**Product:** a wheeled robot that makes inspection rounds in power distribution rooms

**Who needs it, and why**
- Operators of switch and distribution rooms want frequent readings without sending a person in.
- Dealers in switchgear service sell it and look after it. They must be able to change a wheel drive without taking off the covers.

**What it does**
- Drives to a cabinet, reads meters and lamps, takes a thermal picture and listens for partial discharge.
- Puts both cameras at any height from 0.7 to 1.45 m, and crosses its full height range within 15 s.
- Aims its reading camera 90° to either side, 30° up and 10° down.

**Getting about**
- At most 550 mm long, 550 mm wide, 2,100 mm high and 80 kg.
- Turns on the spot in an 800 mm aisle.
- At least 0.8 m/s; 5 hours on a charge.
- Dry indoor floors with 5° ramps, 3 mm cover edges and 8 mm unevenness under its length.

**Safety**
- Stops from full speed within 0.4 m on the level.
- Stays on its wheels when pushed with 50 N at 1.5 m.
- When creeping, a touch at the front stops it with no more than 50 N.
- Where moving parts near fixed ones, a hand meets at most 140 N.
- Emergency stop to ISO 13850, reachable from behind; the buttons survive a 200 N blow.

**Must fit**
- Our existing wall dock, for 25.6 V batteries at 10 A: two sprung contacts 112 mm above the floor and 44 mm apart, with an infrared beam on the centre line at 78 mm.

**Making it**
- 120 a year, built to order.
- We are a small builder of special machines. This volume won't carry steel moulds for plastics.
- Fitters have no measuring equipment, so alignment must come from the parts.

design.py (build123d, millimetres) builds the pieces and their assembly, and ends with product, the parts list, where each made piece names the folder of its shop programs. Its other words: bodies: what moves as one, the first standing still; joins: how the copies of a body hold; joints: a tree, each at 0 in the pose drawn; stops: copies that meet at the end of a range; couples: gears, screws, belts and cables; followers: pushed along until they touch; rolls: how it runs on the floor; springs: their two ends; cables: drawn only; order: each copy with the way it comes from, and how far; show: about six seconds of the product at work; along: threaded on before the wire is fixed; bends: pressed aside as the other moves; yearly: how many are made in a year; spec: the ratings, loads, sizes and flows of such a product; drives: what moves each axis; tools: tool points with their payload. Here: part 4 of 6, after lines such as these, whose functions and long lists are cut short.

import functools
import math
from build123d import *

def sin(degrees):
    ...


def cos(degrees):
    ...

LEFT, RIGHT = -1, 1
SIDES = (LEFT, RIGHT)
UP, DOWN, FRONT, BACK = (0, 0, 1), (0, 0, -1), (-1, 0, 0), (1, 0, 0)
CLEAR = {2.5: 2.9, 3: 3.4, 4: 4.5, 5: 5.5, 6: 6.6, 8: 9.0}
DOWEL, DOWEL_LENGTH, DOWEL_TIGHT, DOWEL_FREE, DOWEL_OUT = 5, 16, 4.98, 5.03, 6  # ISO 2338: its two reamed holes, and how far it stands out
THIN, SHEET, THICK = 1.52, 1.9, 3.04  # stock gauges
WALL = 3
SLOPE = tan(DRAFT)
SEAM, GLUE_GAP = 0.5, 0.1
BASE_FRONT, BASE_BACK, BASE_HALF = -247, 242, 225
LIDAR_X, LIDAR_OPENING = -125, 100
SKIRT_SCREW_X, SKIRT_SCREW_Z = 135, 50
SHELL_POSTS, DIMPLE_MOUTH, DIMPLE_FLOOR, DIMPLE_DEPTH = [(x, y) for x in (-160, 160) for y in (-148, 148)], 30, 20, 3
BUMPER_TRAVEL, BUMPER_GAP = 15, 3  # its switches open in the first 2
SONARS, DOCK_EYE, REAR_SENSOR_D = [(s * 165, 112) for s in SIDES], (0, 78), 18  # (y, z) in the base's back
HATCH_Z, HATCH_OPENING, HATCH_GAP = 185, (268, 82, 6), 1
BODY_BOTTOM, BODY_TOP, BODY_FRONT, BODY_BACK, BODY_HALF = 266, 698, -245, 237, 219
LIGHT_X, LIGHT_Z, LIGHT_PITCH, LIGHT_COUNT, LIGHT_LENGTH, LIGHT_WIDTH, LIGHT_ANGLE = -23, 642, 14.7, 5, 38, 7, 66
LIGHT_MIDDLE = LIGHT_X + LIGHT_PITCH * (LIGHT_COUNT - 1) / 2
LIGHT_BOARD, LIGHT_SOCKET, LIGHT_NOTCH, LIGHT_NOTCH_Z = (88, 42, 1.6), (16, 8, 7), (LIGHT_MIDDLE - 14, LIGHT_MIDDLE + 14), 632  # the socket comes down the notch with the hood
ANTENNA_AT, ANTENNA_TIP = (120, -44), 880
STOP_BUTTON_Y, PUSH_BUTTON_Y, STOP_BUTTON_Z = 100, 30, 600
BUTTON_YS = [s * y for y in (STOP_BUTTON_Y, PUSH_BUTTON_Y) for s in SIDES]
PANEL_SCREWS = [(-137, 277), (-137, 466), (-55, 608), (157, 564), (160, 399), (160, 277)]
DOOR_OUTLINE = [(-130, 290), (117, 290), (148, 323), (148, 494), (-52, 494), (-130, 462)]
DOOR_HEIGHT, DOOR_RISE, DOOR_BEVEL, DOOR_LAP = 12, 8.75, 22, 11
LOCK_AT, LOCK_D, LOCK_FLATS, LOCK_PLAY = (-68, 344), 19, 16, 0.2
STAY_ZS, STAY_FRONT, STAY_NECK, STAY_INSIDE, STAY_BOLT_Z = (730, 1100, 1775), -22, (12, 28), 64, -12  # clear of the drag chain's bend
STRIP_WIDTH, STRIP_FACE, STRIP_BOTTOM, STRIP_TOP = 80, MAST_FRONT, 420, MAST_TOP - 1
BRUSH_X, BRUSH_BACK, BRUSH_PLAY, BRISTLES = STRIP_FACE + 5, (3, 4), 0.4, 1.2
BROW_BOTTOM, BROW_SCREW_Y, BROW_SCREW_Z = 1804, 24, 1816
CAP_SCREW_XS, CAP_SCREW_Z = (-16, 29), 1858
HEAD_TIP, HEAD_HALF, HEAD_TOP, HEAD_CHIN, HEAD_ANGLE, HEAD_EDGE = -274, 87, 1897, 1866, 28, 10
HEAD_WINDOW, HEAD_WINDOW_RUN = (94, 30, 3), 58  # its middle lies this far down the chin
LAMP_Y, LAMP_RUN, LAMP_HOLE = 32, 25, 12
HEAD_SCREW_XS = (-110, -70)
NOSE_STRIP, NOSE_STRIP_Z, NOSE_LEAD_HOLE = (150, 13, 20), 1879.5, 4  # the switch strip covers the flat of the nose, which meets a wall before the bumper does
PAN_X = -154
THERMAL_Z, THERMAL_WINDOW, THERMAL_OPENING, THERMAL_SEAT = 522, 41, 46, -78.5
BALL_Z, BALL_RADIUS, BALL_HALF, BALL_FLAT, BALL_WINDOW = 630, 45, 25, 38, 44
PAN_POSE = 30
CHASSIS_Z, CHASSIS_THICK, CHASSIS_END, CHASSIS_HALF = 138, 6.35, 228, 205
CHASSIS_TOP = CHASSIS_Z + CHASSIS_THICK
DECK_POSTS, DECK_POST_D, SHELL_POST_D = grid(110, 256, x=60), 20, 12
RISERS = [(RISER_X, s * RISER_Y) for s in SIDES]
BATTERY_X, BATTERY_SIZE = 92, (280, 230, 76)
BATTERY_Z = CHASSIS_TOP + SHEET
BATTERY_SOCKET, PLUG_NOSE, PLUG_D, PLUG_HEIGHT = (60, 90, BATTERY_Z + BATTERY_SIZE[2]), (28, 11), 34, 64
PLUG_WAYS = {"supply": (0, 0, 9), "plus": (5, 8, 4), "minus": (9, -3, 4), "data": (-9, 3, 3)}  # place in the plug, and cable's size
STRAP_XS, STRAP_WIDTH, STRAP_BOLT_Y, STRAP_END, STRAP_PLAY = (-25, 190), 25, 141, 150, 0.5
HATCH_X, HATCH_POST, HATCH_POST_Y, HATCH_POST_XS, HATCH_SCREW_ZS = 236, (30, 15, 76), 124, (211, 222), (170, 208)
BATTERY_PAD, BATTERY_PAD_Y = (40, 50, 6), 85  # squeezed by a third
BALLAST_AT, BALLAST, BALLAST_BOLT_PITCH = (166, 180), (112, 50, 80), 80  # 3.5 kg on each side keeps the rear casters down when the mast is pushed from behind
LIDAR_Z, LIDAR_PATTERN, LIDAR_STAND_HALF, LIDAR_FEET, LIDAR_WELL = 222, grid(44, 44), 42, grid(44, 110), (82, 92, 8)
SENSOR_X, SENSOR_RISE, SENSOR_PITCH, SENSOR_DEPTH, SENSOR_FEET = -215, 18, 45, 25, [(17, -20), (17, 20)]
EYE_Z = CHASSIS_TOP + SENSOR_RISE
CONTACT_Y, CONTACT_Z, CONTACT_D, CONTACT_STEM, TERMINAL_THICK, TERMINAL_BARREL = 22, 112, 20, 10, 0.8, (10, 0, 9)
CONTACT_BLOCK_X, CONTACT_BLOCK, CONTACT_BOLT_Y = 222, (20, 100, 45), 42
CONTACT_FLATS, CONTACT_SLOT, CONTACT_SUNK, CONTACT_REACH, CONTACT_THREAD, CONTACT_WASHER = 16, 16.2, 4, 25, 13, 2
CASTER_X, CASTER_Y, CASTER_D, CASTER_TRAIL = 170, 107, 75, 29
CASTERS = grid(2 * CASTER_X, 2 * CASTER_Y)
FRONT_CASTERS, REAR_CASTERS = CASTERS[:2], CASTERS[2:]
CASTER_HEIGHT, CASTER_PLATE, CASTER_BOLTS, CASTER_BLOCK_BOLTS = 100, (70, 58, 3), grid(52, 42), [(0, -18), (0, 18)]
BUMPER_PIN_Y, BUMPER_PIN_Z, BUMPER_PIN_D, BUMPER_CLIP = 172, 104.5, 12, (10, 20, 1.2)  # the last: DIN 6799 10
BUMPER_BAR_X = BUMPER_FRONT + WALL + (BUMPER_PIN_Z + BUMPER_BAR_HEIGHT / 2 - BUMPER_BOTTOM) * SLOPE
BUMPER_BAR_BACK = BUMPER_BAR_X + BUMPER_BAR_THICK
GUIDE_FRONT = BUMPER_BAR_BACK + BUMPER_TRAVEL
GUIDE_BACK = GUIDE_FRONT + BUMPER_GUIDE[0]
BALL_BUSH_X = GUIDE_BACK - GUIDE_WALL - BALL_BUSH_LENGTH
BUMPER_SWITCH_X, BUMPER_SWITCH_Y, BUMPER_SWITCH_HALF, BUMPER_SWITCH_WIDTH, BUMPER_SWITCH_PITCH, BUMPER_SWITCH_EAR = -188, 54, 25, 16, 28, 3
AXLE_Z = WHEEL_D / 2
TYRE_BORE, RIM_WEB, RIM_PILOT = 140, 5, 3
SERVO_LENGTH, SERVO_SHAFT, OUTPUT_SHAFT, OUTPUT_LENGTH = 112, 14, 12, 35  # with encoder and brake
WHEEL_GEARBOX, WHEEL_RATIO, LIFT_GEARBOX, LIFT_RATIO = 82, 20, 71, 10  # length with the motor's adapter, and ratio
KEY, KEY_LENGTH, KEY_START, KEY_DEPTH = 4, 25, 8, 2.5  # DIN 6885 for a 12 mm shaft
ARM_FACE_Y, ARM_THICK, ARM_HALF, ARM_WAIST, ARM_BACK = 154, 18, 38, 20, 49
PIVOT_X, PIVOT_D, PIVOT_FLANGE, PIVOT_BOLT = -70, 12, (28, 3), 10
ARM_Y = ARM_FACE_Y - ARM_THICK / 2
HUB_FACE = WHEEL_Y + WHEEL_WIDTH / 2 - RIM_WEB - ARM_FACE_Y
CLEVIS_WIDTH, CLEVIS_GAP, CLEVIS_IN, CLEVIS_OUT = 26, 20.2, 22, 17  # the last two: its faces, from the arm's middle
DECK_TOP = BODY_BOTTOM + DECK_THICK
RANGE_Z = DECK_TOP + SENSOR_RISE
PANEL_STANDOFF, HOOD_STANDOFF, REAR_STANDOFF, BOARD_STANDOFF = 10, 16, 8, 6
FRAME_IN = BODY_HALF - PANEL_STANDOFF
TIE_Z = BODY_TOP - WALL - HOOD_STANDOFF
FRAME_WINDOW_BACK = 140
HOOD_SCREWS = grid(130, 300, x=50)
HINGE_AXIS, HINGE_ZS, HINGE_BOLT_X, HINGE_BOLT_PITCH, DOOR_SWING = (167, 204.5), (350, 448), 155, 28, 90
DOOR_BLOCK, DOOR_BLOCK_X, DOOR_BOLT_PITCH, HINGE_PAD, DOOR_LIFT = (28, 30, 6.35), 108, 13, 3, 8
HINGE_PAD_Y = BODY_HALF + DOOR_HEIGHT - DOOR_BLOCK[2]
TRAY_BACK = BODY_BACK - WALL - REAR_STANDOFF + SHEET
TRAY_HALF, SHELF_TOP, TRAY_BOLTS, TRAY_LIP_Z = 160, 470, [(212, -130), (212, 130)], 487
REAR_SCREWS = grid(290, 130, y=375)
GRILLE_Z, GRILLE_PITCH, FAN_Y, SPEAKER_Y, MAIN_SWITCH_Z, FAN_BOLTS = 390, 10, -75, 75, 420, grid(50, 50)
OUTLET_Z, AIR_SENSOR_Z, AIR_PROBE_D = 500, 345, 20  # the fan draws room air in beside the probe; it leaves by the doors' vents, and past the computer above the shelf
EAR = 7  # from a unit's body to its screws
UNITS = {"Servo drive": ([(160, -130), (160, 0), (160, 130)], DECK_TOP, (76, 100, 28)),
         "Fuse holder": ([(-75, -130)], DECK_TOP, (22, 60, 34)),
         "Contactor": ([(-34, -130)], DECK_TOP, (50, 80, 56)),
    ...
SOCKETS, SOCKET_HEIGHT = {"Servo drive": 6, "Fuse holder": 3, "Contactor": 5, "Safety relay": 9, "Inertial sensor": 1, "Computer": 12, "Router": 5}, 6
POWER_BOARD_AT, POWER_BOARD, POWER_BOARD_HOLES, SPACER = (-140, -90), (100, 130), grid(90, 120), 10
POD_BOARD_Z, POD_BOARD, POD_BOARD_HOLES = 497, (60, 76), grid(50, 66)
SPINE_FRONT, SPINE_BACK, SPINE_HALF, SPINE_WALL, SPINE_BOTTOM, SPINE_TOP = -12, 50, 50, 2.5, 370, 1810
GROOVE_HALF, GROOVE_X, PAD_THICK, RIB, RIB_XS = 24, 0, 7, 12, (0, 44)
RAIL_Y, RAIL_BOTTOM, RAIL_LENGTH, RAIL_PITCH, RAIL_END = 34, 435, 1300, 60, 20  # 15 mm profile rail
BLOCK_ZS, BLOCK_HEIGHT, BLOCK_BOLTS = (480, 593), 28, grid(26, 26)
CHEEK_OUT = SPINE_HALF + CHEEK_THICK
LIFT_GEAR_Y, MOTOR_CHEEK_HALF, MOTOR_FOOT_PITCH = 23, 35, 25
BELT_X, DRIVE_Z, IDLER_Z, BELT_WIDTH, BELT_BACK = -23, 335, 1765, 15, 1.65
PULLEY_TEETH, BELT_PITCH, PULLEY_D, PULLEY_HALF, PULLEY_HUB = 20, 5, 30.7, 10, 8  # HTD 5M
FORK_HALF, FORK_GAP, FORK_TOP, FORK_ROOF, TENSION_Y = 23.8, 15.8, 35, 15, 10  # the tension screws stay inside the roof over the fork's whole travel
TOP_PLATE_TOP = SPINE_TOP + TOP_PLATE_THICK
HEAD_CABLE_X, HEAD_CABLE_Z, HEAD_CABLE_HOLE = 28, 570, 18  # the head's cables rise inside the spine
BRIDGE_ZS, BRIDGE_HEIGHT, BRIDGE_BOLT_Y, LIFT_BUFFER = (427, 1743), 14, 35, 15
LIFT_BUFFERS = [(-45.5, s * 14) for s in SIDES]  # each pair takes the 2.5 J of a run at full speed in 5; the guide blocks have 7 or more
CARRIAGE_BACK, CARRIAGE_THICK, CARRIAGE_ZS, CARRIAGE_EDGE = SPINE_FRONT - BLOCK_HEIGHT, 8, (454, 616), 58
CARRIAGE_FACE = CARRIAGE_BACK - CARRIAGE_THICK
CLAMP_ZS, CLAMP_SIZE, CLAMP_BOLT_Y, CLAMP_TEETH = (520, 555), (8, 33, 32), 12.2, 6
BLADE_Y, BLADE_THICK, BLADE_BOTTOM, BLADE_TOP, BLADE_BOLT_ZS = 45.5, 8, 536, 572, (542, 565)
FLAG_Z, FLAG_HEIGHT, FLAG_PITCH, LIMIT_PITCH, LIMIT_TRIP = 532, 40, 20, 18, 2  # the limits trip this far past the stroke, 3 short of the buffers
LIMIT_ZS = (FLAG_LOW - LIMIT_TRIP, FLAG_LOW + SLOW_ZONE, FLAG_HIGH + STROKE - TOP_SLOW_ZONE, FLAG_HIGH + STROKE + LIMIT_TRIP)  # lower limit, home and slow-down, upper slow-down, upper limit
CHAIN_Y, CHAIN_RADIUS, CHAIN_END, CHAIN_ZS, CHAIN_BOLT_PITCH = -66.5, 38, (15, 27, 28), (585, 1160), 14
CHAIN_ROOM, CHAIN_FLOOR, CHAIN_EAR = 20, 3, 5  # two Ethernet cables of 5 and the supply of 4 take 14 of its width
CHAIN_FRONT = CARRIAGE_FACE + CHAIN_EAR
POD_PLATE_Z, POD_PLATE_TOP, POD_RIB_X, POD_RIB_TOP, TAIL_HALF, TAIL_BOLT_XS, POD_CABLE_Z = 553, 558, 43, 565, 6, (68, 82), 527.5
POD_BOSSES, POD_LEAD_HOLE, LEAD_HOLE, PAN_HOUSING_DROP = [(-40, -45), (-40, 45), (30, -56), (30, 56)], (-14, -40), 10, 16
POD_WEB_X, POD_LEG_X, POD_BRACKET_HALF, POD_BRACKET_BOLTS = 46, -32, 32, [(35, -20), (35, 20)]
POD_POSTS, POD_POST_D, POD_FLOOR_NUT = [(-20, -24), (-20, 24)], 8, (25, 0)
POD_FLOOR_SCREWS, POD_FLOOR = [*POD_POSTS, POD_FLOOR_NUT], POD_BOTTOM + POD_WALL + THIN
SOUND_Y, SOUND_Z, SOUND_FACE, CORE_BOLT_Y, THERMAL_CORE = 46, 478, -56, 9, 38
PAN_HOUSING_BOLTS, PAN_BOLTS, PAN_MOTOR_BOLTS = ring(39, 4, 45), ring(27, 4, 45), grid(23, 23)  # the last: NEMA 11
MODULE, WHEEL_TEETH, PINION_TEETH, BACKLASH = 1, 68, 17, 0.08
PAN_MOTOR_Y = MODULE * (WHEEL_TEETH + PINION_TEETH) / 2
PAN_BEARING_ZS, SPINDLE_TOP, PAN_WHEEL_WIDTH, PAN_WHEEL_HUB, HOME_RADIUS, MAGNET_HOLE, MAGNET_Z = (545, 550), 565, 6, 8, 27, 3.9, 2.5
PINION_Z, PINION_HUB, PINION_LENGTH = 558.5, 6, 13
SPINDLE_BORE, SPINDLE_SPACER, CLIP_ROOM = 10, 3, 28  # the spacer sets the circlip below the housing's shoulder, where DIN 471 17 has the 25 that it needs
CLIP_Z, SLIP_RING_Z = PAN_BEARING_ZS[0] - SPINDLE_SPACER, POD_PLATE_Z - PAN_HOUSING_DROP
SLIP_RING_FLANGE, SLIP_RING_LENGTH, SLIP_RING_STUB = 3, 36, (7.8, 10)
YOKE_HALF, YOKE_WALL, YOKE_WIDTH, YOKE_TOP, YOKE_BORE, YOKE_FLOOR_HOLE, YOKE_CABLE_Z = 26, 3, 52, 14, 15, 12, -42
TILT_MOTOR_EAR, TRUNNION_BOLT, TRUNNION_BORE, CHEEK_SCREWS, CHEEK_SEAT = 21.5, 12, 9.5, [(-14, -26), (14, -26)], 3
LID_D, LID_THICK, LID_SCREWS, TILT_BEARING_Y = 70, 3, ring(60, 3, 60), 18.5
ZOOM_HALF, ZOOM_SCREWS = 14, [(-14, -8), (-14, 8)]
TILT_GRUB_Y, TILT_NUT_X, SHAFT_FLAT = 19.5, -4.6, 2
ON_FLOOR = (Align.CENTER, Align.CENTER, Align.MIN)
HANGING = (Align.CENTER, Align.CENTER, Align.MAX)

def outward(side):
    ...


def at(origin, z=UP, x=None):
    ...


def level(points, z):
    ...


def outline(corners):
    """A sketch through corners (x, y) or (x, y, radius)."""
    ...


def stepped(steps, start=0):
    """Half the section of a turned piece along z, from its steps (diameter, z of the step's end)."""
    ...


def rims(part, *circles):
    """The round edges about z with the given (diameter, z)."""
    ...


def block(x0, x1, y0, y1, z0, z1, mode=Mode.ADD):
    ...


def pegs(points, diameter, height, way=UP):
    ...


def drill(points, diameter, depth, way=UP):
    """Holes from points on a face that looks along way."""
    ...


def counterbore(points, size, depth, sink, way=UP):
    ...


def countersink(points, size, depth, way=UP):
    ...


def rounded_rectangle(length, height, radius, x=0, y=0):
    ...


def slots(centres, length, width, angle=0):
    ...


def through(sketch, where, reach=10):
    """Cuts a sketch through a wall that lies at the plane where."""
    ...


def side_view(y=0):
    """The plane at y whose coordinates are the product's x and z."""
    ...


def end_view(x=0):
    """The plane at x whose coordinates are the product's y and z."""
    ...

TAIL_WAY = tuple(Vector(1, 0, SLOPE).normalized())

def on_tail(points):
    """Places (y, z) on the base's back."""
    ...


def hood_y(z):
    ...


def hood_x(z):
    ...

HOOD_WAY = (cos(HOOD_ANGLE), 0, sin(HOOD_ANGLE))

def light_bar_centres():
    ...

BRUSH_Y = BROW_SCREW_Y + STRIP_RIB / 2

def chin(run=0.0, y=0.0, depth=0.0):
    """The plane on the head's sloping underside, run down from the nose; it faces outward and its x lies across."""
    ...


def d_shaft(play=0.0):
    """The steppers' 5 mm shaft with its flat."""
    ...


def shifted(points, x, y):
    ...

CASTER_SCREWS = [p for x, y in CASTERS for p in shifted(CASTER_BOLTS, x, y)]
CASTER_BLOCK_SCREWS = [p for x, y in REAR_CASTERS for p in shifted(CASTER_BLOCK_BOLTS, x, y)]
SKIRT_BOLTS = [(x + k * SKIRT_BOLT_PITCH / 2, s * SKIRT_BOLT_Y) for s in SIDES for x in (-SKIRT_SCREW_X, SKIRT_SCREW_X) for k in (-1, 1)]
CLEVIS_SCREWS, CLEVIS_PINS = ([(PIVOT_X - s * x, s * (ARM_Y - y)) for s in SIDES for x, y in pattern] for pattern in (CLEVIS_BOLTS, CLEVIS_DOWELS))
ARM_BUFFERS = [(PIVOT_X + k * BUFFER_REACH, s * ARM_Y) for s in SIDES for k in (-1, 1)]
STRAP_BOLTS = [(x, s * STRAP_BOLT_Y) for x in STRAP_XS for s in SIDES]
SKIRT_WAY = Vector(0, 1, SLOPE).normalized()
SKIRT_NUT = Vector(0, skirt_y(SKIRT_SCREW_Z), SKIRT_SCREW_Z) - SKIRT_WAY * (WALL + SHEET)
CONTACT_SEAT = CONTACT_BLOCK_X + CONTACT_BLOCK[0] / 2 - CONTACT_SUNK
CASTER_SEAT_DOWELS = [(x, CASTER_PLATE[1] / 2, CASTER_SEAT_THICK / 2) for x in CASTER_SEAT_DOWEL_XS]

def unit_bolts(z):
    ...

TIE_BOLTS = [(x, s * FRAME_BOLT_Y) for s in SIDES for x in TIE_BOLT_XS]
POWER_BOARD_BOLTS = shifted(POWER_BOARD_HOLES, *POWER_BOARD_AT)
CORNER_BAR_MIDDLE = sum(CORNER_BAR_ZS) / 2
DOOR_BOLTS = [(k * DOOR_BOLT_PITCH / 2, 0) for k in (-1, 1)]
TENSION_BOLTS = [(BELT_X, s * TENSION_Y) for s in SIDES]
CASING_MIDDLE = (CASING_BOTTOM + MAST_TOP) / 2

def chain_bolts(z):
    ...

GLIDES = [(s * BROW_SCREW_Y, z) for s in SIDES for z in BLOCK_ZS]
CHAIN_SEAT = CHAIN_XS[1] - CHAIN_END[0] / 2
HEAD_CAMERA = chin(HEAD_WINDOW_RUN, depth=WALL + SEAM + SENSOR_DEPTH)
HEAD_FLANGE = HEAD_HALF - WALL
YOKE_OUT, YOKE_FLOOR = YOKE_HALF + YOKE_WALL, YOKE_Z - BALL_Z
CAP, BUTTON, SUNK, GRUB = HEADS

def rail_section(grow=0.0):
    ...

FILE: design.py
def make_guide_block():
    with BuildPart() as part:
        block(4.3, BLOCK_HEIGHT, -17, 17, -19.7, 19.7)
        block(4.8, BLOCK_HEIGHT - 0.7, -16.5, 16.5, -30.7, 30.7)
        extrude(rail_section(0.03), amount=31, both=True, mode=Mode.SUBTRACT)
        drill([(BLOCK_HEIGHT, y, z) for y, z in BLOCK_BOLTS], 4, 6, BACK)
    return part.part


def pulley(hub, z0, z1, bore):
    with BuildPart() as part:
        Cylinder(PULLEY_D / 2, 2 * PULLEY_HALF)
        with PolarLocations(PULLEY_D / 2, PULLEY_TEETH):
            with BuildSketch(mode=Mode.PRIVATE) as groove:
                SlotOverall(4.3, 3.2)
            add(extrude(groove.sketch, amount=PULLEY_HALF, both=True, mode=Mode.PRIVATE), mode=Mode.SUBTRACT)
        pegs([(0, 0, -PULLEY_HALF), (0, 0, PULLEY_HALF - 1.5)], 36, 1.5)
        pegs([(0, 0, z0)], hub, z1 - z0)
        drill([(0, 0, z1)], bore, z1 - z0)
    return part.part


PULLEY_GRUB, IDLER_GRUB = -PULLEY_HALF - PULLEY_HUB / 2, (PULLEY_HALF + FORK_GAP) / 2
KEYWAY = OUTPUT_SHAFT / 2 + 1.8


def make_drive_pulley():
    with BuildPart() as part:
        add(pulley(24, -PULLEY_HALF - PULLEY_HUB, PULLEY_HALF, OUTPUT_SHAFT))
        block(0, KEYWAY, -KEY / 2, KEY / 2, -2 * PULLEY_HALF, PULLEY_HALF, Mode.SUBTRACT)
        drill([(-12, 0, PULLEY_GRUB)], 4, 12, FRONT)
    return part.part


def make_idler_pulley():
    with BuildPart() as part:
        add(pulley(14.5, -FORK_GAP, FORK_GAP, 10))
        pegs([(0, 0, PULLEY_HALF)], 20, FORK_GAP - PULLEY_HALF - SEAM)
        drill([(0, 0, FORK_GAP)], 10, FORK_GAP)
        drill([(-10, 0, IDLER_GRUB)], 3, 10, FRONT)
    return part.part


def make_belt():
    span = IDLER_Z - DRIVE_Z
    with BuildPart() as part:
        with BuildSketch(Plane.XZ):
            with Locations((0, span / 2)):
                SlotCenterToCenter(span, PULLEY_D + 2 * BELT_BACK, rotation=90)
                SlotCenterToCenter(span, PULLEY_D, rotation=90, mode=Mode.SUBTRACT)
        extrude(amount=BELT_WIDTH / 2, both=True)
    return part.part


def make_chain_end():
    """The drag chain's open end link, in which the cables are tied; x = 0 is the face that is screwed down."""
    height, width, length = CHAIN_END
    with BuildPart() as part:
        block(0, height, -width / 2, width / 2, -length / 2, length / 2)
        block(CHAIN_FLOOR, height, -CHAIN_ROOM / 2, CHAIN_ROOM / 2, -length, length, Mode.SUBTRACT)
        countersink([(CHAIN_FLOOR, 0, z) for z in chain_bolts(0)], 3, CHAIN_FLOOR, BACK)
    return part.part


PAN_MOTOR_LENGTH, TILT_MOTOR_LENGTH = 32, 11


def make_pan_motor_case():
    with BuildPart() as part:
        extrude(rounded_rectangle(28, 28, 2), amount=-PAN_MOTOR_LENGTH)
        pegs([(0, 0, 0)], 22, 2)
        revolve(stepped([(5.06, -26), (16.2, -6), (5.06, 2)], -30), Axis.Z, mode=Mode.SUBTRACT)
        drill(level(PAN_MOTOR_BOLTS, 0), 2.5, 4.5)
    return part.part


def make_pan_motor_rotor():
    with BuildPart() as part:
        revolve(stepped([(5, -25.9), (16, -6.1), (5, 4)], -29.5), Axis.Z)
        extrude(Plane.XY.offset(4) * d_shaft(), amount=15)
    return part.part


def make_tilt_motor_case():
    with BuildPart() as part:
        Cylinder(17.5, TILT_MOTOR_LENGTH, align=HANGING)
        chamfer(rims(part, (35, -TILT_MOTOR_LENGTH)), 2)
        extrude(slots([(0, 0)], 2 * TILT_MOTOR_EAR + 8, 8), amount=-2)
        pegs([(0, 0, 0)], YOKE_BORE - 0.04, 2)
        revolve(stepped([(5.06, -8), (18.2, -2), (5.06, 2)], -10), Axis.Z, mode=Mode.SUBTRACT)
        drill([(s * TILT_MOTOR_EAR, 0, 0) for s in SIDES], CLEAR[3], 2)
    return part.part


def make_tilt_motor_rotor():
    with BuildPart() as part:
        revolve(stepped([(5, -7.9), (18, -2.1), (5, YOKE_OUT - BALL_HALF)], -9.5), Axis.Z)
        extrude(Plane.XY.offset(YOKE_OUT - BALL_HALF) * d_shaft(), amount=9)
    return part.part


# ---------------------------------------------------------------- bought fittings of the doors
def make_hinge_leaf():
    """About the hinge's axis; +y is outward."""
    face, front = FRAME_IN - HINGE_AXIS[1], HINGE_BOLT_X - HINGE_AXIS[0] - 6
    with BuildPart() as part:
        block(front, 8, -5, face, -20, 20)
        block(front, 5, -5, face, -7.1, 7.1, Mode.SUBTRACT)
        Cylinder(2, 20)
        drill([(HINGE_BOLT_X - HINGE_AXIS[0], face, k * HINGE_BOLT_PITCH / 2) for k in (-1, 1)], 4, face + 5, outward(RIGHT))
    return part.part


def make_hinge_neck():
    """A gooseneck that swings round the edge of the opening, until its arm meets the side frame."""
    radius, half, pad = 37.5, 1.5, HINGE_PAD_Y - HINGE_AXIS[1]
    edge = Vector(FRAME_WINDOW_BACK - HINGE_AXIS[0], FRAME_IN - HINGE_AXIS[1])
    arm = math.degrees(math.atan2(edge.Y, edge.X) + math.asin(half / edge.length)) + DOOR_SWING
    with BuildPart() as part:
        with BuildSketch():
            Circle(radius + half)
            Circle(radius - half, mode=Mode.SUBTRACT)
            add(outline([(0, 0), *[(2 * radius * cos(a), 2 * radius * sin(a)) for a in (151, 205, arm)]]), mode=Mode.INTERSECT)
            Rectangle(radius + half, 2 * half, rotation=arm, align=(Align.MIN, Align.CENTER))
            add(outline([(-32, 16), (-32, 19), (-36, pad), (-72, pad), (-72, pad - HINGE_PAD), (-42, pad - HINGE_PAD), (-36, 14)]))
            Circle(4)
            Circle(2.04, mode=Mode.SUBTRACT)
        extrude(amount=7, both=True)
        block(-72, -46, pad - HINGE_PAD, pad, -DOOR_BLOCK[1] / 2, DOOR_BLOCK[1] / 2)
        bolts = shifted(DOOR_BOLTS, DOOR_BLOCK_X - HINGE_AXIS[0], 0)
        through(slots(bolts, 2 * DOOR_LIFT, CLEAR[4], 90), side_view(pad), HINGE_PAD)
        drill([(x, pad, k * DOOR_LIFT) for x, _ in bolts for k in (-1, 1)], 8.2, HINGE_PAD, outward(RIGHT))
    return part.part


LOCK_LENGTH = 16  # from the door's face to the cam, which lies behind the panel
LOCK_PAD, LOCK_PAD_Z = (18, 6, 1.5), DOOR_OUTLINE[0][1] + DOOR_LAP - 4  # the cam squeezes it by a third

def make_lock_barrel():
    """z = 0 is the door's face. The core's lug runs in a quarter of a ring."""
    with BuildPart() as part:
        revolve(stepped([(LOCK_D, 0), (28, 3)], 0.1 - LOCK_LENGTH), Axis.Z)
        chamfer(rims(part, (28, 3)), 1.5)
        for side in SIDES:
            block(side * LOCK_FLATS / 2, side * LOCK_D, -LOCK_D, LOCK_D, -LOCK_LENGTH, 0, Mode.SUBTRACT)
        revolve(stepped([(12.08, 1), (20.2, 3)], -LOCK_LENGTH), Axis.Z, mode=Mode.SUBTRACT)
        with BuildSketch(Plane.XY.offset(-8.1)):
            Circle(7.3)
            add(outline([(-1.5, -1.5), (9, -1.5), (9, 9), (-1.5, 9)]), mode=Mode.INTERSECT)
        extrude(amount=3.2, mode=Mode.SUBTRACT)
    return part.part


def make_lock_core():
    with BuildPart() as part:
        revolve(stepped([(12, 1.1), (20, 3.2)], -LOCK_LENGTH), Axis.Z)
        block(0, 7, -1.5, 1.5, -8, -5)
        block(-3, 3, -3, 3, -LOCK_LENGTH - 2, -LOCK_LENGTH)
        block(-0.8, 0.8, -4, 4, -4, 4, Mode.SUBTRACT)
        drill([(0, 0, -LOCK_LENGTH - 2)], 4, 8, DOWN)
    return part.part


def make_lock_cam():
    """It points down, along -y."""
    with BuildPart() as part:
        extrude(Plane.XY.offset(-LOCK_LENGTH) * slots([(0, -20)], 60, 18, 90), amount=-2)
        block(-3, 3, -3, 3, -2 * LOCK_LENGTH, 0, Mode.SUBTRACT)
    return part.part


# ---------------------------------------------------------------- bought electrics
def make_battery():
    (length, width, height), mouth = BATTERY_SIZE, Vector(BATTERY_SOCKET) - Vector(BATTERY_X, 0, BATTERY_Z)
    with BuildPart() as part:
        Box(length, width, height, align=ON_FLOOR)
        fillet(part.edges(), 4)
        drill([mouth], PLUG_NOSE[0], PLUG_NOSE[1])
        drill([mouth - Vector(0, 0, PLUG_NOSE[1])], PLUG_NOSE[0] + 1, 1.5)
        through(rounded_rectangle(90, 24, 8, y=height / 2), end_view(length / 2), 20)  # the grip that draws it out
    return part.part


def make_battery_plug():
    """Its nose latches in the battery below z = 0; its grip stands up through the deck."""
    nose, depth = PLUG_NOSE
    with BuildPart() as part:
        revolve(stepped([(nose + 0.7, -depth), (nose, 0), (PLUG_D, PLUG_HEIGHT)], -depth - 1), Axis.Z)
        drill([(0, 0, 0)], nose - 2, depth + 1)
        for x, y, diameter in PLUG_WAYS.values():
            drill([(x, y, PLUG_HEIGHT)], diameter + 0.6, PLUG_HEIGHT)
        chamfer(rims(part, (PLUG_D, PLUG_HEIGHT)), 1)
    return part.part


def make_ring_terminal():
    reach, _, length = TERMINAL_BARREL
    with BuildPart() as part:
        extrude(slots([(reach / 2, 0)], reach + 5, 5), amount=TERMINAL_THICK)
        pegs([(0, 0, 0)], 13, TERMINAL_THICK)
        pegs([(reach, 0, 0)], 5, length)
        drill([(0, 0, TERMINAL_THICK)], 5.3, TERMINAL_THICK)
    return part.part


def make_unit(name, fins=0):
    """A housing on two screw ears, with a row of sockets along the front of its top and cooling fins behind them."""
    length, width, height = UNITS[name][2]
    with BuildPart() as part:
        extrude(rounded_rectangle(length, width, 3), amount=height)
        extrude(rounded_rectangle(min(length, 40), width + 4 * EAR - 2, 3), amount=2)
        drill([(0, s * (width / 2 + EAR), 2) for s in SIDES], CLEAR[4], 2)
        with Locations(*[socket_offset(name, k) for k in range(SOCKETS[name])]):
            Box(10, width / SOCKETS[name] - 4, SOCKET_HEIGHT, align=HANGING)
        for k in range(fins):
            y = (k + 0.5 - fins / 2) * (width - 8) / fins
            block(18 - length / 2, length, y - 2, y + 2, height - 8, height, Mode.SUBTRACT)
    return part.part


def socket_offset(name, k):
    (length, width, height), count = UNITS[name][2], SOCKETS[name]
    return (9 - length / 2, (k + 0.5 - count / 2) * (width - 4) / count, height + SOCKET_HEIGHT)


def make_lidar():
    with BuildPart() as part:
        revolve(stepped([(76, 16), (64, 18), (70, 40)]), Axis.Z)
        fillet(rims(part, (70, 40)), 5)
        drill(level(LIDAR_PATTERN, 0), 3, 6, DOWN)
    return part.part


def camera_bar(length, lenses):
    """It looks along z from its back at z = 0."""
    with BuildPart() as part:
        extrude(slots([(0, 0)], length, 25), amount=SENSOR_DEPTH)
        for x, diameter in lenses:
            drill([(x, 0, SENSOR_DEPTH)], diameter, 1)
        drill([(s * SENSOR_PITCH / 2, 0, 0) for s in SIDES], 3, 6, DOWN)
    return part.part


def make_depth_camera():
    return camera_bar(90, ((-33, 8), (-18, 11), (-5, 8), (18, 8), (33, 9)))


def make_range_sensor():
    return camera_bar(72, ((-18, 12), (18, 12)))


def make_bumper_switch():
    """It hangs from z = 0 by two ears; its plunger points to -x."""
    z, half = BUMPER_PIN_Z - CHASSIS_Z, BUMPER_SWITCH_HALF
    with BuildPart() as part:
        block(-half, half, -BUMPER_SWITCH_WIDTH / 2, BUMPER_SWITCH_WIDTH / 2, z - 7, 0)
        extrude(slots([(0, 0)], BUMPER_SWITCH_PITCH + 12, 12, 90), amount=-BUMPER_SWITCH_EAR)
        drill([(-half, 0, z)], 6.1, BUMPER_TRAVEL + 12, FRONT)
        drill([(2 - half, 0, z)], 8.1, BUMPER_TRAVEL + 5, FRONT)
        drill([(0, k * BUMPER_SWITCH_PITCH / 2, 0) for k in (-1, 1)], CLEAR[4], BUMPER_SWITCH_EAR)
    return part.part


def make_bumper_plunger():
    reach = BUMPER_SWITCH_X - BUMPER_SWITCH_HALF - BUMPER_BAR_BACK
    with BuildPart() as part:
        revolve(stepped([(6, reach + 2), (8, reach + 6), (6, reach + 10)]), Axis.Z)
    return part.part


def make_limit_sensor():
    with BuildPart() as part:
        extrude(rounded_rectangle(14, 28, 2), amount=7)
        counterbore([(0, k * LIMIT_PITCH / 2, 7) for k in (-1, 1)], 3, 7, 3.2)
    return part.part


def make_fan():
    with BuildPart() as part:
        extrude(rounded_rectangle(60, 60, 4), amount=20)
        drill([(0, 0, 20)], 56, 20)
        pegs([(0, 0, 0)], 24, 18)
        block(-29, 29, -1.5, 1.5, 0, 2)
        with Locations(*[Rot(0, 0, 360 * k / 7) * Pos(18, 0, 10) * Rot(35, 0, 0) for k in range(7)]):
            Box(16, 14, 1.2)
        drill(level(FAN_BOLTS, 0), 4, 10, DOWN)
    return part.part


def make_speaker():
    with BuildPart() as part:
        extrude(rounded_rectangle(60, 60, 4), amount=6)
        with Locations((0, 0, 6)):
            Cone(27, 15, 10, align=ON_FLOOR)
        pegs([(0, 0, 16)], 34, 10)
        Cone(26, 8, 11, align=ON_FLOOR, mode=Mode.SUBTRACT)
        drill(level(FAN_BOLTS, 0), 4, 6, DOWN)
    return part.part


AIR_SENSOR_DEPTH, REAR_SENSOR_DEPTH = 22, 20


def make_air_sensor():
    """Its slotted probe reaches out through the rear cover, below z = 0."""
    tip = TRAY_BACK - SHEET - BASE_BACK
    with BuildPart() as part:
        extrude(rounded_rectangle(60, 60, 4), amount=6)
        extrude(rounded_rectangle(40, 40, 3), amount=AIR_SENSOR_DEPTH)
        pegs([(0, 0, 0)], AIR_PROBE_D, -tip, DOWN)
        extrude(Plane.XY.offset(tip) * slots([(0, y) for y in (-4, 0, 4)], 13, 2), amount=4, mode=Mode.SUBTRACT)
        drill(level(FAN_BOLTS, 0), 4, 6, DOWN)
    return part.part


def make_rear_sensor(eye):
    with BuildPart() as part:
        revolve(stepped([(REAR_SENSOR_D, 0), (REAR_SENSOR_D + 5, 1)], -REAR_SENSOR_DEPTH), Axis.Z)
        drill([(0, 0, 1)], eye, 0.5)
    return part.part


def make_push_button():
    with BuildPart() as part:
        revolve(stepped([(21, -14), (22, 0), (29, 6), (22, 8)], -42), Axis.Z)
        chamfer(rims(part, (29, 6)), 1.5)
    return part.part


def make_stop_button():
    with BuildPart() as part:
        revolve(stepped([(21, -14), (22, 0), (30, 8), (18, 14), (40, 26)], -42), Axis.Z)
        fillet(rims(part, (40, 26)), 7)
    return part.part


def make_main_switch():
    with BuildPart() as part:
        revolve(stepped([(21, -12), (22, 0), (29, 3), (22, 9)], -40), Axis.Z)
        block(-10, 10, -2.5, 2.5, 9, BASE_BACK - TRAY_BACK)
    return part.part


def make_antenna():
    top = ANTENNA_TIP - BODY_TOP
    with BuildPart() as part:
        revolve(stepped([(6, 0), (13, 62), (11, 65), (14, 76), (12, top)], -12), Axis.Z)
        fillet(rims(part, (12, top)), 4)
    return part.part


def make_light_module():
    """Its lead is plugged in through the side panel's opening, once the hood is on."""
    length, height, thick = LIGHT_BOARD
    with BuildPart() as part:
        extrude(rounded_rectangle(length, height, 3), amount=thick)
        with Locations((0, 0, thick)):
            Box(*LIGHT_SOCKET, align=ON_FLOOR)
    return part.part


def make_head_lamp():
    with BuildPart() as part:
        revolve(stepped([(LAMP_HOLE, 0), (15, 1)], -10), Axis.Z)
        drill([(0, 0, 1)], 11, 0.8)
    return part.part


def make_thermal_core():
    with BuildPart() as part:
        extrude(rounded_rectangle(THERMAL_CORE, THERMAL_CORE, 2), amount=27)
        pegs([(0, 0, 27)], 24, 14)
        drill([(s * CORE_BOLT_Y, 0, 0) for s in SIDES], 3, 6, DOWN)
    return part.part


def make_discharge_sensor():
    """Its transducer points along z, at the sound port."""
    with BuildPart() as part:
        extrude(rounded_rectangle(28, 24, 2), amount=11)
        pegs([(0, 0, 0)], 16, POD_LEG_X - THIN / 2 - SOUND_FACE)
        drill([(s * CORE_BOLT_Y, 0, 0) for s in SIDES], 3, 6, DOWN)
    return part.part


def make_slip_ring():
    """The capsule hangs below z = 0 by two ears."""
    with BuildPart() as part:
        revolve(stepped([(22, -SLIP_RING_FLANGE), (32, 0), (CLIP_ROOM - 0.1, 1)], -SLIP_RING_LENGTH), Axis.Z)
        extrude(slots([(0, 0)], 47, 8, 135), amount=-SLIP_RING_FLANGE)
        revolve(stepped([(12.1, -3.9), (SLIP_RING_STUB[0] + 0.1, 1)], 4 - SLIP_RING_LENGTH), Axis.Z, mode=Mode.SUBTRACT)
        drill(level(PAN_HOUSING_BOLTS[1::2], 0), CLEAR[3], SLIP_RING_FLANGE)
    return part.part


def make_slip_ring_rotor():
    with BuildPart() as part:
        revolve(stepped([(12, -4), SLIP_RING_STUB], 4.1 - SLIP_RING_LENGTH), Axis.Z)
    return part.part


def make_zoom_camera():
    with BuildPart() as part:
        block(-22, 12, -ZOOM_HALF, ZOOM_HALF, -ZOOM_HALF, ZOOM_HALF)
        pegs([(12, 0, 0)], 22, 17, BACK)
        drill([(x, ZOOM_HALF, z) for x, z in ZOOM_SCREWS], 3, 6.5, outward(RIGHT))
    return part.part


def make_home_sensor():
    with BuildPart() as part:
        extrude(rounded_rectangle(10, 16, 1), amount=5)
    return part.part


# ---------------------------------------------------------------- where every copy lies, the left one first
def facing(points, way=UP):
    return [at(p, way) for p in points]


def within(frames, places):
    return [frame * place for frame in frames for place in places]


def along(frames, *zs):
    return within(frames, [Pos(0, 0, z) for z in zs])


def both_sides(points, y):
    """Places (x, z) on the two walls at y, facing outward."""
    return [at((x, s * y, z), outward(s)) for s in SIDES for x, z in points]


HERE, FLIP = Location(), Rot(180, 0, 0)
AXLES = both_sides([(0, AXLE_Z)], ARM_FACE_Y)
WHEEL_GEARS = along(AXLES, HUB_FACE)
WHEEL_SERVOS = along(WHEEL_GEARS, -WHEEL_GEARBOX)
WHEEL_FACES = along(WHEEL_GEARS, RIM_WEB)
CLEVISES = [Pos(PIVOT_X, s * ARM_Y, AXLE_Z) * Rot(0, 0, 90 + 90 * s) for s in SIDES]
CLEVIS_PIN_FEET = level(CLEVIS_PINS, CHASSIS_Z + DOWEL_OUT - DOWEL_LENGTH)
PIVOT_PINS = within(CLEVISES, [at((0, CLEVIS_IN, 0), outward(RIGHT), UP)])
CASTER_SEATS = [Pos(x, y, CASTER_HEIGHT) * Rot(0, 0, 90 - 90 * s) for s, (x, y) in zip(SIDES, FRONT_CASTERS)]
BUMPER_PINS = facing([(BUMPER_BAR_BACK, s * BUMPER_PIN_Y, BUMPER_PIN_Z) for s in SIDES], BACK)
CONTACTS = facing([(CONTACT_SEAT, s * CONTACT_Y, CONTACT_Z) for s in SIDES], BACK)
CONTACT_WASHERS = within(CONTACTS, [Pos(0, 0, CONTACT_SUNK - CONTACT_BLOCK[0]) * FLIP])
SKIRT_BRACKETS = [Pos(x, 0, 0) * Rot(0, 0, 90 - 90 * s) for s in SIDES for x in (-SKIRT_SCREW_X, SKIRT_SCREW_X)]
CASTER_AXLES = [at((x - CASTER_TRAIL, y, CASTER_D / 2), outward(RIGHT)) for x, y in CASTERS]
BASE_CAMERA, RANGE_SENSOR = facing([(SENSOR_X, 0, EYE_Z), (SENSOR_X, 0, RANGE_Z)], FRONT)
LOCKS = [at((LOCK_AT[0], s * (BODY_HALF + WALL + DOOR_HEIGHT), LOCK_AT[1]), outward(s), (-s, 0, 0)) for s in SIDES]
PANELS = [at((0, s * BODY_HALF, 0), outward(s), (-s, 0, 0)) for s in SIDES]
HINGES = [Pos(HINGE_AXIS[0], s * HINGE_AXIS[1], z) * Rot(90 - 90 * s, 0, 0) for s in SIDES for z in HINGE_ZS]
BUTTONS = facing([(hood_x(STOP_BUTTON_Z), y, STOP_BUTTON_Z) for y in BUTTON_YS], HOOD_WAY)
STOP_BUTTONS, (RESET_BUTTON, RELEASE_BUTTON) = BUTTONS[:2], BUTTONS[2:]
DOOR_BLOCKS = both_sides([(DOOR_BLOCK_X, z) for z in HINGE_ZS], HINGE_PAD_Y)
REAR_SENSORS = facing(on_tail([*SONARS, DOCK_EYE]), TAIL_WAY)
TERMINALS = [at((CONTACT_SEAT - CONTACT_REACH, s * CONTACT_Y, CONTACT_Z), FRONT, DOWN) for s in SIDES]
MAIN_SWITCH = at((TRAY_BACK, 0, MAIN_SWITCH_Z), BACK)
LAMPS = [chin(LAMP_RUN, s * LAMP_Y).location for s in SIDES]
LIFT_GEAR = at((BELT_X, LIFT_GEAR_Y, DRIVE_Z), outward(LEFT))
PULLEY = LIFT_GEAR * Pos(0, 0, LIFT_GEAR_Y)
LIFT_SERVO = LIFT_GEAR * Pos(0, 0, -LIFT_GEARBOX)
DRIVE, IDLER = facing([(BELT_X, 0, DRIVE_Z), (BELT_X, 0, IDLER_Z)], outward(RIGHT))
RAILS = [at((SPINE_FRONT, s * RAIL_Y, RAIL_BOTTOM), UP, FRONT) for s in SIDES]
CHAIN_ENDS = [Pos(x, CHAIN_Y, z) for x, z in zip((CHAIN_FRONT, CHAIN_SEAT), CHAIN_ZS)]
CHAIN_END_SCREWS = facing([(CHAIN_FLOOR, 0, z) for z in chain_bolts(0)], BACK)
STAYS = [Pos(0, 0, z) * turn for turn in (FLIP, HERE) for z in STAY_ZS]
POD = Pos(PAN_X, 0, 0)
PAN = POD * Rot(0, 0, 180 + PAN_POSE)
BALL = PAN * Pos(0, 0, BALL_Z)
PINION = POD * Pos(0, PAN_MOTOR_Y, 0) * Rot(0, 0, 90 - (90 + PAN_POSE) * WHEEL_TEETH / PINION_TEETH)
PAN_MOTOR = POD * Pos(0, PAN_MOTOR_Y, POD_PLATE_Z)
TILT_MOTOR, TRUNNION, LID = (BALL * at((0, y, 0), outward(LEFT)) for y in (YOKE_OUT, -YOKE_OUT, -BALL_HALF))
CHEEKS = [BALL * at((0, 0, 0), outward(s), (-s, 0, 0)) for s in SIDES]
POD_BOARD_X = POD_WEB_X + THIN / 2 - BOARD_STANDOFF
POD_BOARD_SEAT = POD * at((POD_BOARD_X, 0, POD_BOARD_Z), FRONT, outward(LEFT))
SLIP_RING = POD * Pos(0, 0, SLIP_RING_Z)
SIDE_BY_SIDE = [(s * SENSOR_PITCH / 2, 0) for s in SIDES]


def inside_hood(side, x, z, way, heading):
    return at((x, side * (hood_y(z) - WALL), z), (0, way * side, way * SLOPE), heading)


PLACES = {
    "Chassis plate": [Pos(0, 0, CHASSIS_Z)],
    "Caster block": facing(level(REAR_CASTERS, CASTER_HEIGHT)),
    "Bumper guide": [Pos(GUIDE_FRONT, s * BUMPER_PIN_Y, BUMPER_PIN_Z) for s in SIDES],
    "Guide bush": along(BUMPER_PINS, BALL_BUSH_X - BUMPER_BAR_BACK),
    "Caster plate": facing(level(CASTERS, 0)),
    "Caster fork": facing(level(CASTERS, 0)),
    "Caster wheel": CASTER_AXLES,
    "Deck post": facing(level(DECK_POSTS, CHASSIS_TOP)),
    "Shell post": facing(level(SHELL_POSTS, CHASSIS_TOP)),
    "Skirt bracket": SKIRT_BRACKETS,
    "Skirt nut": within(SKIRT_BRACKETS, [at(SKIRT_NUT, -SKIRT_WAY)]),
    "Battery tray": [Pos(BATTERY_X, 0, CHASSIS_TOP)],
    "Battery": [Pos(BATTERY_X, 0, BATTERY_Z)],
    "Battery plug": [Pos(BATTERY_SOCKET)],
    "Battery strap": [Pos(x, 0, BATTERY_Z) for x in STRAP_XS],
    "Hatch post": [Pos(HATCH_X, s * HATCH_POST_Y, CHASSIS_TOP) for s in SIDES],
    "Ballast": [Pos(BALLAST_AT[0], s * BALLAST_AT[1], CHASSIS_TOP) for s in SIDES],
    "Battery hatch": [at((HATCH_X, 0, HATCH_Z), BACK)],
    "Battery pad": facing([(HATCH_X, s * BATTERY_PAD_Y, HATCH_Z) for s in SIDES], FRONT),
    "Chassis grommet": facing(level(RISERS, CHASSIS_TOP)),
    "Lidar stand": [Pos(LIDAR_X, 0, CHASSIS_Z - SHEET)],
    "Lidar": [Pos(LIDAR_X, 0, LIDAR_Z)],
    "Camera bracket": [Pos(SENSOR_X, 0, CHASSIS_Z - SHEET)],
    "Sensor bracket": [Pos(SENSOR_X, 0, DECK_TOP)],
    "Depth camera": [BASE_CAMERA, HEAD_CAMERA.location],
    "Range sensor": [RANGE_SENSOR],
    "Contact block": [Pos(CONTACT_BLOCK_X, 0, CHASSIS_Z)],
    "Charging contact": CONTACTS,
    "Contact washer": CONTACT_WASHERS,
    "Contact nut": along(CONTACT_WASHERS, CONTACT_WASHER),
    "Ring terminal": TERMINALS,
    "Base shell": [HERE],
    "Rear sonar": REAR_SENSORS[:2],
    "Dock receiver": REAR_SENSORS[2:],
    "Sensor nut": within(REAR_SENSORS, [Pos(0, 0, -WALL) * FLIP]),
    "Bumper": [HERE],
    "Bumper bar": [at((BUMPER_BAR_X, 0, BUMPER_PIN_Z), BACK)],
    "Bumper pin": BUMPER_PINS,
    "Bumper spring": BUMPER_PINS,
    "Bumper clip": [at((GUIDE_BACK, s * BUMPER_PIN_Y, BUMPER_PIN_Z), BACK, UP) for s in SIDES],
    "Bumper switch": [Pos(BUMPER_SWITCH_X, s * BUMPER_SWITCH_Y, CHASSIS_Z) for s in SIDES],
    "Switch plunger": facing([(BUMPER_BAR_BACK, s * BUMPER_SWITCH_Y, BUMPER_PIN_Z) for s in SIDES], BACK),
    # Wheel drives
    "Pivot clevis": CLEVISES,
    "Clevis dowel": facing(CLEVIS_PIN_FEET[0::2]),
    "Clevis diamond pin": [at(pin, UP, Vector(pin) - dowel) for dowel, pin in zip(CLEVIS_PIN_FEET[0::2], CLEVIS_PIN_FEET[1::2])],  # its lands lie across the line to the dowel
    "Pivot pin": PIVOT_PINS,
    "Pivot bush": within(CLEVISES, both_sides([(0, 0)], ARM_THICK / 2)),
    "Swing arm": facing([(0, s * ARM_Y, AXLE_Z) for s in SIDES], outward(LEFT)),
    "Caster seat": CASTER_SEATS,
    "Seat dowel": along(within(CASTER_SEATS, facing(CASTER_SEAT_DOWELS, outward(RIGHT))), DOWEL_OUT - DOWEL_LENGTH),
    "Arm buffer": facing(level(ARM_BUFFERS, CHASSIS_Z), DOWN),
    "Gearbox mount": AXLES,
    "Wheel rim": WHEEL_FACES,
    "Tyre": WHEEL_FACES,
    "Wheel gearbox": WHEEL_GEARS,
    "Wheel gearbox input": WHEEL_GEARS,
    "Wheel gearbox output": WHEEL_GEARS,
    "Wheel servo": WHEEL_SERVOS,
    "Wheel servo rotor": WHEEL_SERVOS,
    # Body
    "Deck": [Pos(0, 0, BODY_BOTTOM)],
    "Deck grommet": facing(level(RISERS, DECK_TOP)),
    "Left frame": [HERE],
    "Right frame": [HERE],
    "Panel standoff": both_sides(PANEL_SCREWS, FRAME_IN),
    "Frame nut": facing(level(TIE_BOLTS, TIE_Z - SHEET), DOWN),
    "Corner bar": [Pos(0, 0, CORNER_BAR_MIDDLE) * turn for turn in (FLIP, HERE)],
    "Hinge leaf": HINGES,
    "Hinge neck": HINGES,
    "Tie plate": [HERE],
    "Hood standoff": facing(level(HOOD_SCREWS, TIE_Z)),
    "Tie bush": [Pos(*ANTENNA_AT, TIE_Z + SHEET)],
    "Electronics tray": [HERE],
    "Shelf nut": facing(level(unit_bolts(SHELF_TOP), SHELF_TOP - SHEET), DOWN),
    "Rear standoff": facing([(TRAY_BACK - SHEET, y, z) for y, z in REAR_SCREWS], BACK),
    "Fan": [at((TRAY_BACK - SHEET, FAN_Y, GRILLE_Z), FRONT)],
    "Speaker": [at((TRAY_BACK - SHEET, SPEAKER_Y, GRILLE_Z), FRONT)],
    "Air sensor": [at((TRAY_BACK - SHEET, 0, AIR_SENSOR_Z), FRONT)],
    "Main switch": [MAIN_SWITCH],
    "Switch nut": [MAIN_SWITCH * Pos(0, 0, -SHEET) * FLIP],
    "Board spacer": facing(level(POWER_BOARD_BOLTS, DECK_TOP)),
    "Power board": [Pos(*POWER_BOARD_AT, DECK_TOP + SPACER)],
    **{name: facing(level(spots, z)) for name, (spots, z, _) in UNITS.items()},
    "Front shell": [HERE],
    "Range window": [at((BODY_FRONT + WALL, 0, RANGE_Z), FRONT)],
    "Hood": [HERE],
    "Light bar": [inside_hood(s, x, z, 1, (cos(LIGHT_ANGLE), 0, sin(LIGHT_ANGLE))) for s in SIDES for x, z in light_bar_centres()],
    "Light module": [inside_hood(s, LIGHT_MIDDLE, LIGHT_Z, -1, BACK) for s in SIDES],
    "Stop button": STOP_BUTTONS,
    "Reset button": [RESET_BUTTON],
    "Release button": [RELEASE_BUTTON],
    "Button rail": [at((hood_x(STOP_BUTTON_Z), 0, STOP_BUTTON_Z), HOOD_WAY) * Pos(0, 0, -WALL)],
    "Button nut": within(BUTTONS, [Pos(0, 0, -WALL - SHEET) * FLIP]),
    "Antenna": [Pos(*ANTENNA_AT, BODY_TOP)],
    "Antenna nut": [at((*ANTENNA_AT, BODY_TOP - WALL), DOWN)],
    "Rear cover": [HERE],
    "Left panel": PANELS[:1],
    "Right panel": PANELS[1:],
    "Left door": along(PANELS[:1], WALL),
    "Right door": along(PANELS[1:], WALL),
    "Door block": DOOR_BLOCKS,
    "Lock barrel": LOCKS,
    "Lock core": LOCKS,
    "Lock cam": LOCKS,
    "Lock nut": within(LOCKS, [Pos(0, 0, -WALL) * FLIP]),
    "Lock pad": [at((LOCK_AT[0], s * BODY_HALF, LOCK_PAD_Z), outward(-s)) for s in SIDES],
    # Lift
    "Lift base": [Pos(0, 0, DECK_TOP)],
    "Motor cheek": [side_view(LIFT_GEAR_Y).location],
    "Spine cheek": [side_view(y).location for y in (-SPINE_HALF, CHEEK_OUT)],
    "Spine": [HERE],
    "Spine bush": [at((SPINE_BACK, 0, HEAD_CABLE_Z), BACK)],
    "Rail": RAILS,
    "Guide block": along(RAILS, *[z - RAIL_BOTTOM for z in BLOCK_ZS]),
    "Lift gearbox": [LIFT_GEAR],
    "Lift gearbox input": [LIFT_GEAR],
    "Lift gearbox output": [LIFT_GEAR],
    "Lift key": [LIFT_GEAR * at((OUTPUT_SHAFT / 2 - KEY_DEPTH, 0, KEY_START + KEY_LENGTH / 2), BACK, UP)],
    "Lift servo": [LIFT_SERVO],
    "Lift servo rotor": [LIFT_SERVO],
    "Drive pulley": [PULLEY],
    "Idler fork": [Pos(BELT_X, 0, IDLER_Z)],
    "Idler shaft": [IDLER],
    "Idler pulley": [IDLER],
    "Idler bearing outer": along([IDLER], -FORK_HALF, FORK_GAP),
    "Idler bearing inner": along([IDLER], -FORK_HALF, FORK_GAP),
    "Tension nut": facing(level(TENSION_BOLTS, SPINE_TOP), DOWN),
    "Belt": [Pos(BELT_X, 0, DRIVE_Z)],
    "Top plate": [Pos(0, 0, SPINE_TOP)],
    "Stop bridge": [Pos(0, 0, z) for z in BRIDGE_ZS],
    "Lift buffer": [place for z, way in zip(BRIDGE_ZS, (UP, DOWN)) for place in facing(level(LIFT_BUFFERS, z + way[2] * BRIDGE_HEIGHT / 2), way)],
    "Limit sensor": facing([(RIB_XS[0], SPINE_HALF, z) for z in LIMIT_ZS], outward(RIGHT)),
    "Carriage": [Pos(CARRIAGE_BACK, 0, 0)],
    "Belt clamp": [at((CARRIAGE_BACK, 0, z), FRONT, UP) for z in CLAMP_ZS],
    "Fork blade": [Pos(0, s * BLADE_Y, 0) for s in SIDES],
    "Limit flag": [at((0, CARRIAGE_EDGE, FLAG_Z), outward(RIGHT))],
    "Carriage glide": facing([(CARRIAGE_FACE, y, z) for y, z in GLIDES], FRONT),
    "Chain end": CHAIN_ENDS,
    "Chain nut": within(CHAIN_ENDS[1:], facing([(-THIN, 0, z) for z in chain_bolts(0)], FRONT)),
    "Chain bracket": [Pos(0, 0, CHAIN_ZS[1])],
    # Mast covers and head
    "Mast casing": [Pos(0, 0, CASING_MIDDLE) * turn for turn in (FLIP, HERE)],
    "Casing stay": STAYS,
    "Mast strip": [Pos(STRIP_FACE, 0, 0)],
    "Slot brush": [Pos(BRUSH_X, s * BRUSH_Y, 0) * Rot(0, 0, 90 - 90 * s) for s in SIDES],
    "Mast brow": [at((STRIP_FACE, 0, BROW_SCREW_Z), FRONT, outward(LEFT))],
    "Head bracket": [HERE],
    "Head bush": [Pos(HEAD_CABLE_X, 0, TOP_PLATE_TOP + SHEET)],
    "Head nut": [p * FLIP for p in both_sides([(x, CAP_SCREW_Z) for x in HEAD_SCREW_XS + CAP_SCREW_XS], HEAD_FLANGE - SHEET)],
    "Head": [HERE],
    "Head window": [chin(HEAD_WINDOW_RUN, depth=2).location],
    "Nose strip": [at((HEAD_TIP, 0, NOSE_STRIP_Z), FRONT)],
    "Head lamp": LAMPS,
    "Lamp nut": within(LAMPS, [Pos(0, 0, -WALL) * FLIP]),
    "Mast cap": [HERE],
    # Pod
    "Pod plate": along([POD], POD_PLATE_Z),
    "Pod post": within([POD], facing(level(POD_POSTS, POD_FLOOR))),
    "Pan housing": along([POD], POD_PLATE_Z),

    "Pan bearing outer": along([POD], *PAN_BEARING_ZS),
    "Pan bearing inner": along([POD], *PAN_BEARING_ZS),
    "Pan spindle": along([PAN], SPINDLE_TOP),
    "Spindle spacer": along([PAN], CLIP_Z),
    "Spindle circlip": along([PAN], CLIP_Z - 1),
    "Slip ring": [SLIP_RING],
    "Slip ring rotor": along([PAN], SLIP_RING_Z),
    "Slip ring sleeve": along([PAN], SLIP_RING_Z + 2.5),
    "Pan wheel": along([PAN], SPINDLE_TOP),
    "Home magnet": [PAN * Pos(HOME_RADIUS, 0, SPINDLE_TOP + MAGNET_Z)],
    "Home sensor": [POD * Pos(-HOME_RADIUS, 0, POD_PLATE_TOP)],
    "Pan motor": [PAN_MOTOR],
    "Pan motor rotor": along([PINION], POD_PLATE_Z),
    "Pan pinion": along([PINION], PINION_Z),
    "Yoke": [BALL],
    "Plate bush": [POD * at((*POD_LEAD_HOLE, POD_PLATE_Z), DOWN)],
    "Floor bush": along([BALL], YOKE_FLOOR + YOKE_WALL),
    "Leg bush": [BALL * place * FLIP for place in both_sides([(0, YOKE_CABLE_Z)], YOKE_HALF)],
    "Tilt motor": [TILT_MOTOR],
    "Tilt motor rotor": [TILT_MOTOR * Rot(0, 0, 180)],
    "Trunnion": [TRUNNION],
    "Trunnion bush": along([TRUNNION], 2),
    "Ball": [BALL],
    "Tilt nut": [BALL * at((TILT_NUT_X, TILT_GRUB_Y, 0), FRONT)],
    "Ball insert": within([LID], facing(level(LID_SCREWS, -LID_THICK))),
    "Ball lid": [LID],
    "Tilt bearing outer": along([LID], TILT_BEARING_Y - BALL_HALF),
    "Tilt bearing inner": along([LID], TILT_BEARING_Y - BALL_HALF),
    "Zoom camera": [BALL],
    "Ball window": [BALL * at((BALL_FLAT - 2, 0, 0), BACK)],
    "Ball cheek": CHEEKS,
    "Pod bracket": [POD],
    "Bracket nut": within([POD], facing(level(POD_BRACKET_BOLTS, POD_PLATE_Z - THIN), DOWN) + facing(level([POD_FLOOR_NUT], POD_FLOOR))),
    "Board standoff": within([POD_BOARD_SEAT], facing(level(POD_BOARD_HOLES, -BOARD_STANDOFF))),
    "Pod board": [POD_BOARD_SEAT],
    "Thermal core": [POD * at((POD_LEG_X - THIN / 2, 0, THERMAL_Z), FRONT)],
    "Discharge sensor": [POD * at((POD_LEG_X - THIN / 2, SOUND_Y, SOUND_Z), FRONT)],
    "Pod top": [POD],
    "Pod insert": within([POD], facing(level(POD_BOSSES, POD_PLATE_TOP), DOWN)),
    "Pod band": [POD],
    "Thermal window": [POD * at((THERMAL_SEAT, 0, THERMAL_Z), FRONT)],
    "Pod bottom": [POD]}

# Screws: standard, size, length and the places of their heads. Those that go into metal are set with threadlocker
SCREWS = {
    "Caster block screw": (SUNK, 6, 16, facing(level(CASTER_BLOCK_SCREWS, CHASSIS_TOP))),
    "Caster screw": (CAP, 6, 12, facing(level(CASTER_SCREWS, CASTER_HEIGHT - CASTER_PLATE[2]), DOWN)),
    "Deck post screw": (CAP, 8, 20, facing(level(DECK_POSTS, CHASSIS_Z), DOWN)),
    "Shell post screw": (CAP, 4, 12, facing(level(SHELL_POSTS, CHASSIS_Z), DOWN)),
    "Skirt bracket screw": (CAP, 4, 8, facing(level(SKIRT_BOLTS, CHASSIS_Z - SHEET), DOWN)),
    "Strap screw": (CAP, 5, 10, facing(level(STRAP_BOLTS, BATTERY_Z + SHEET))),
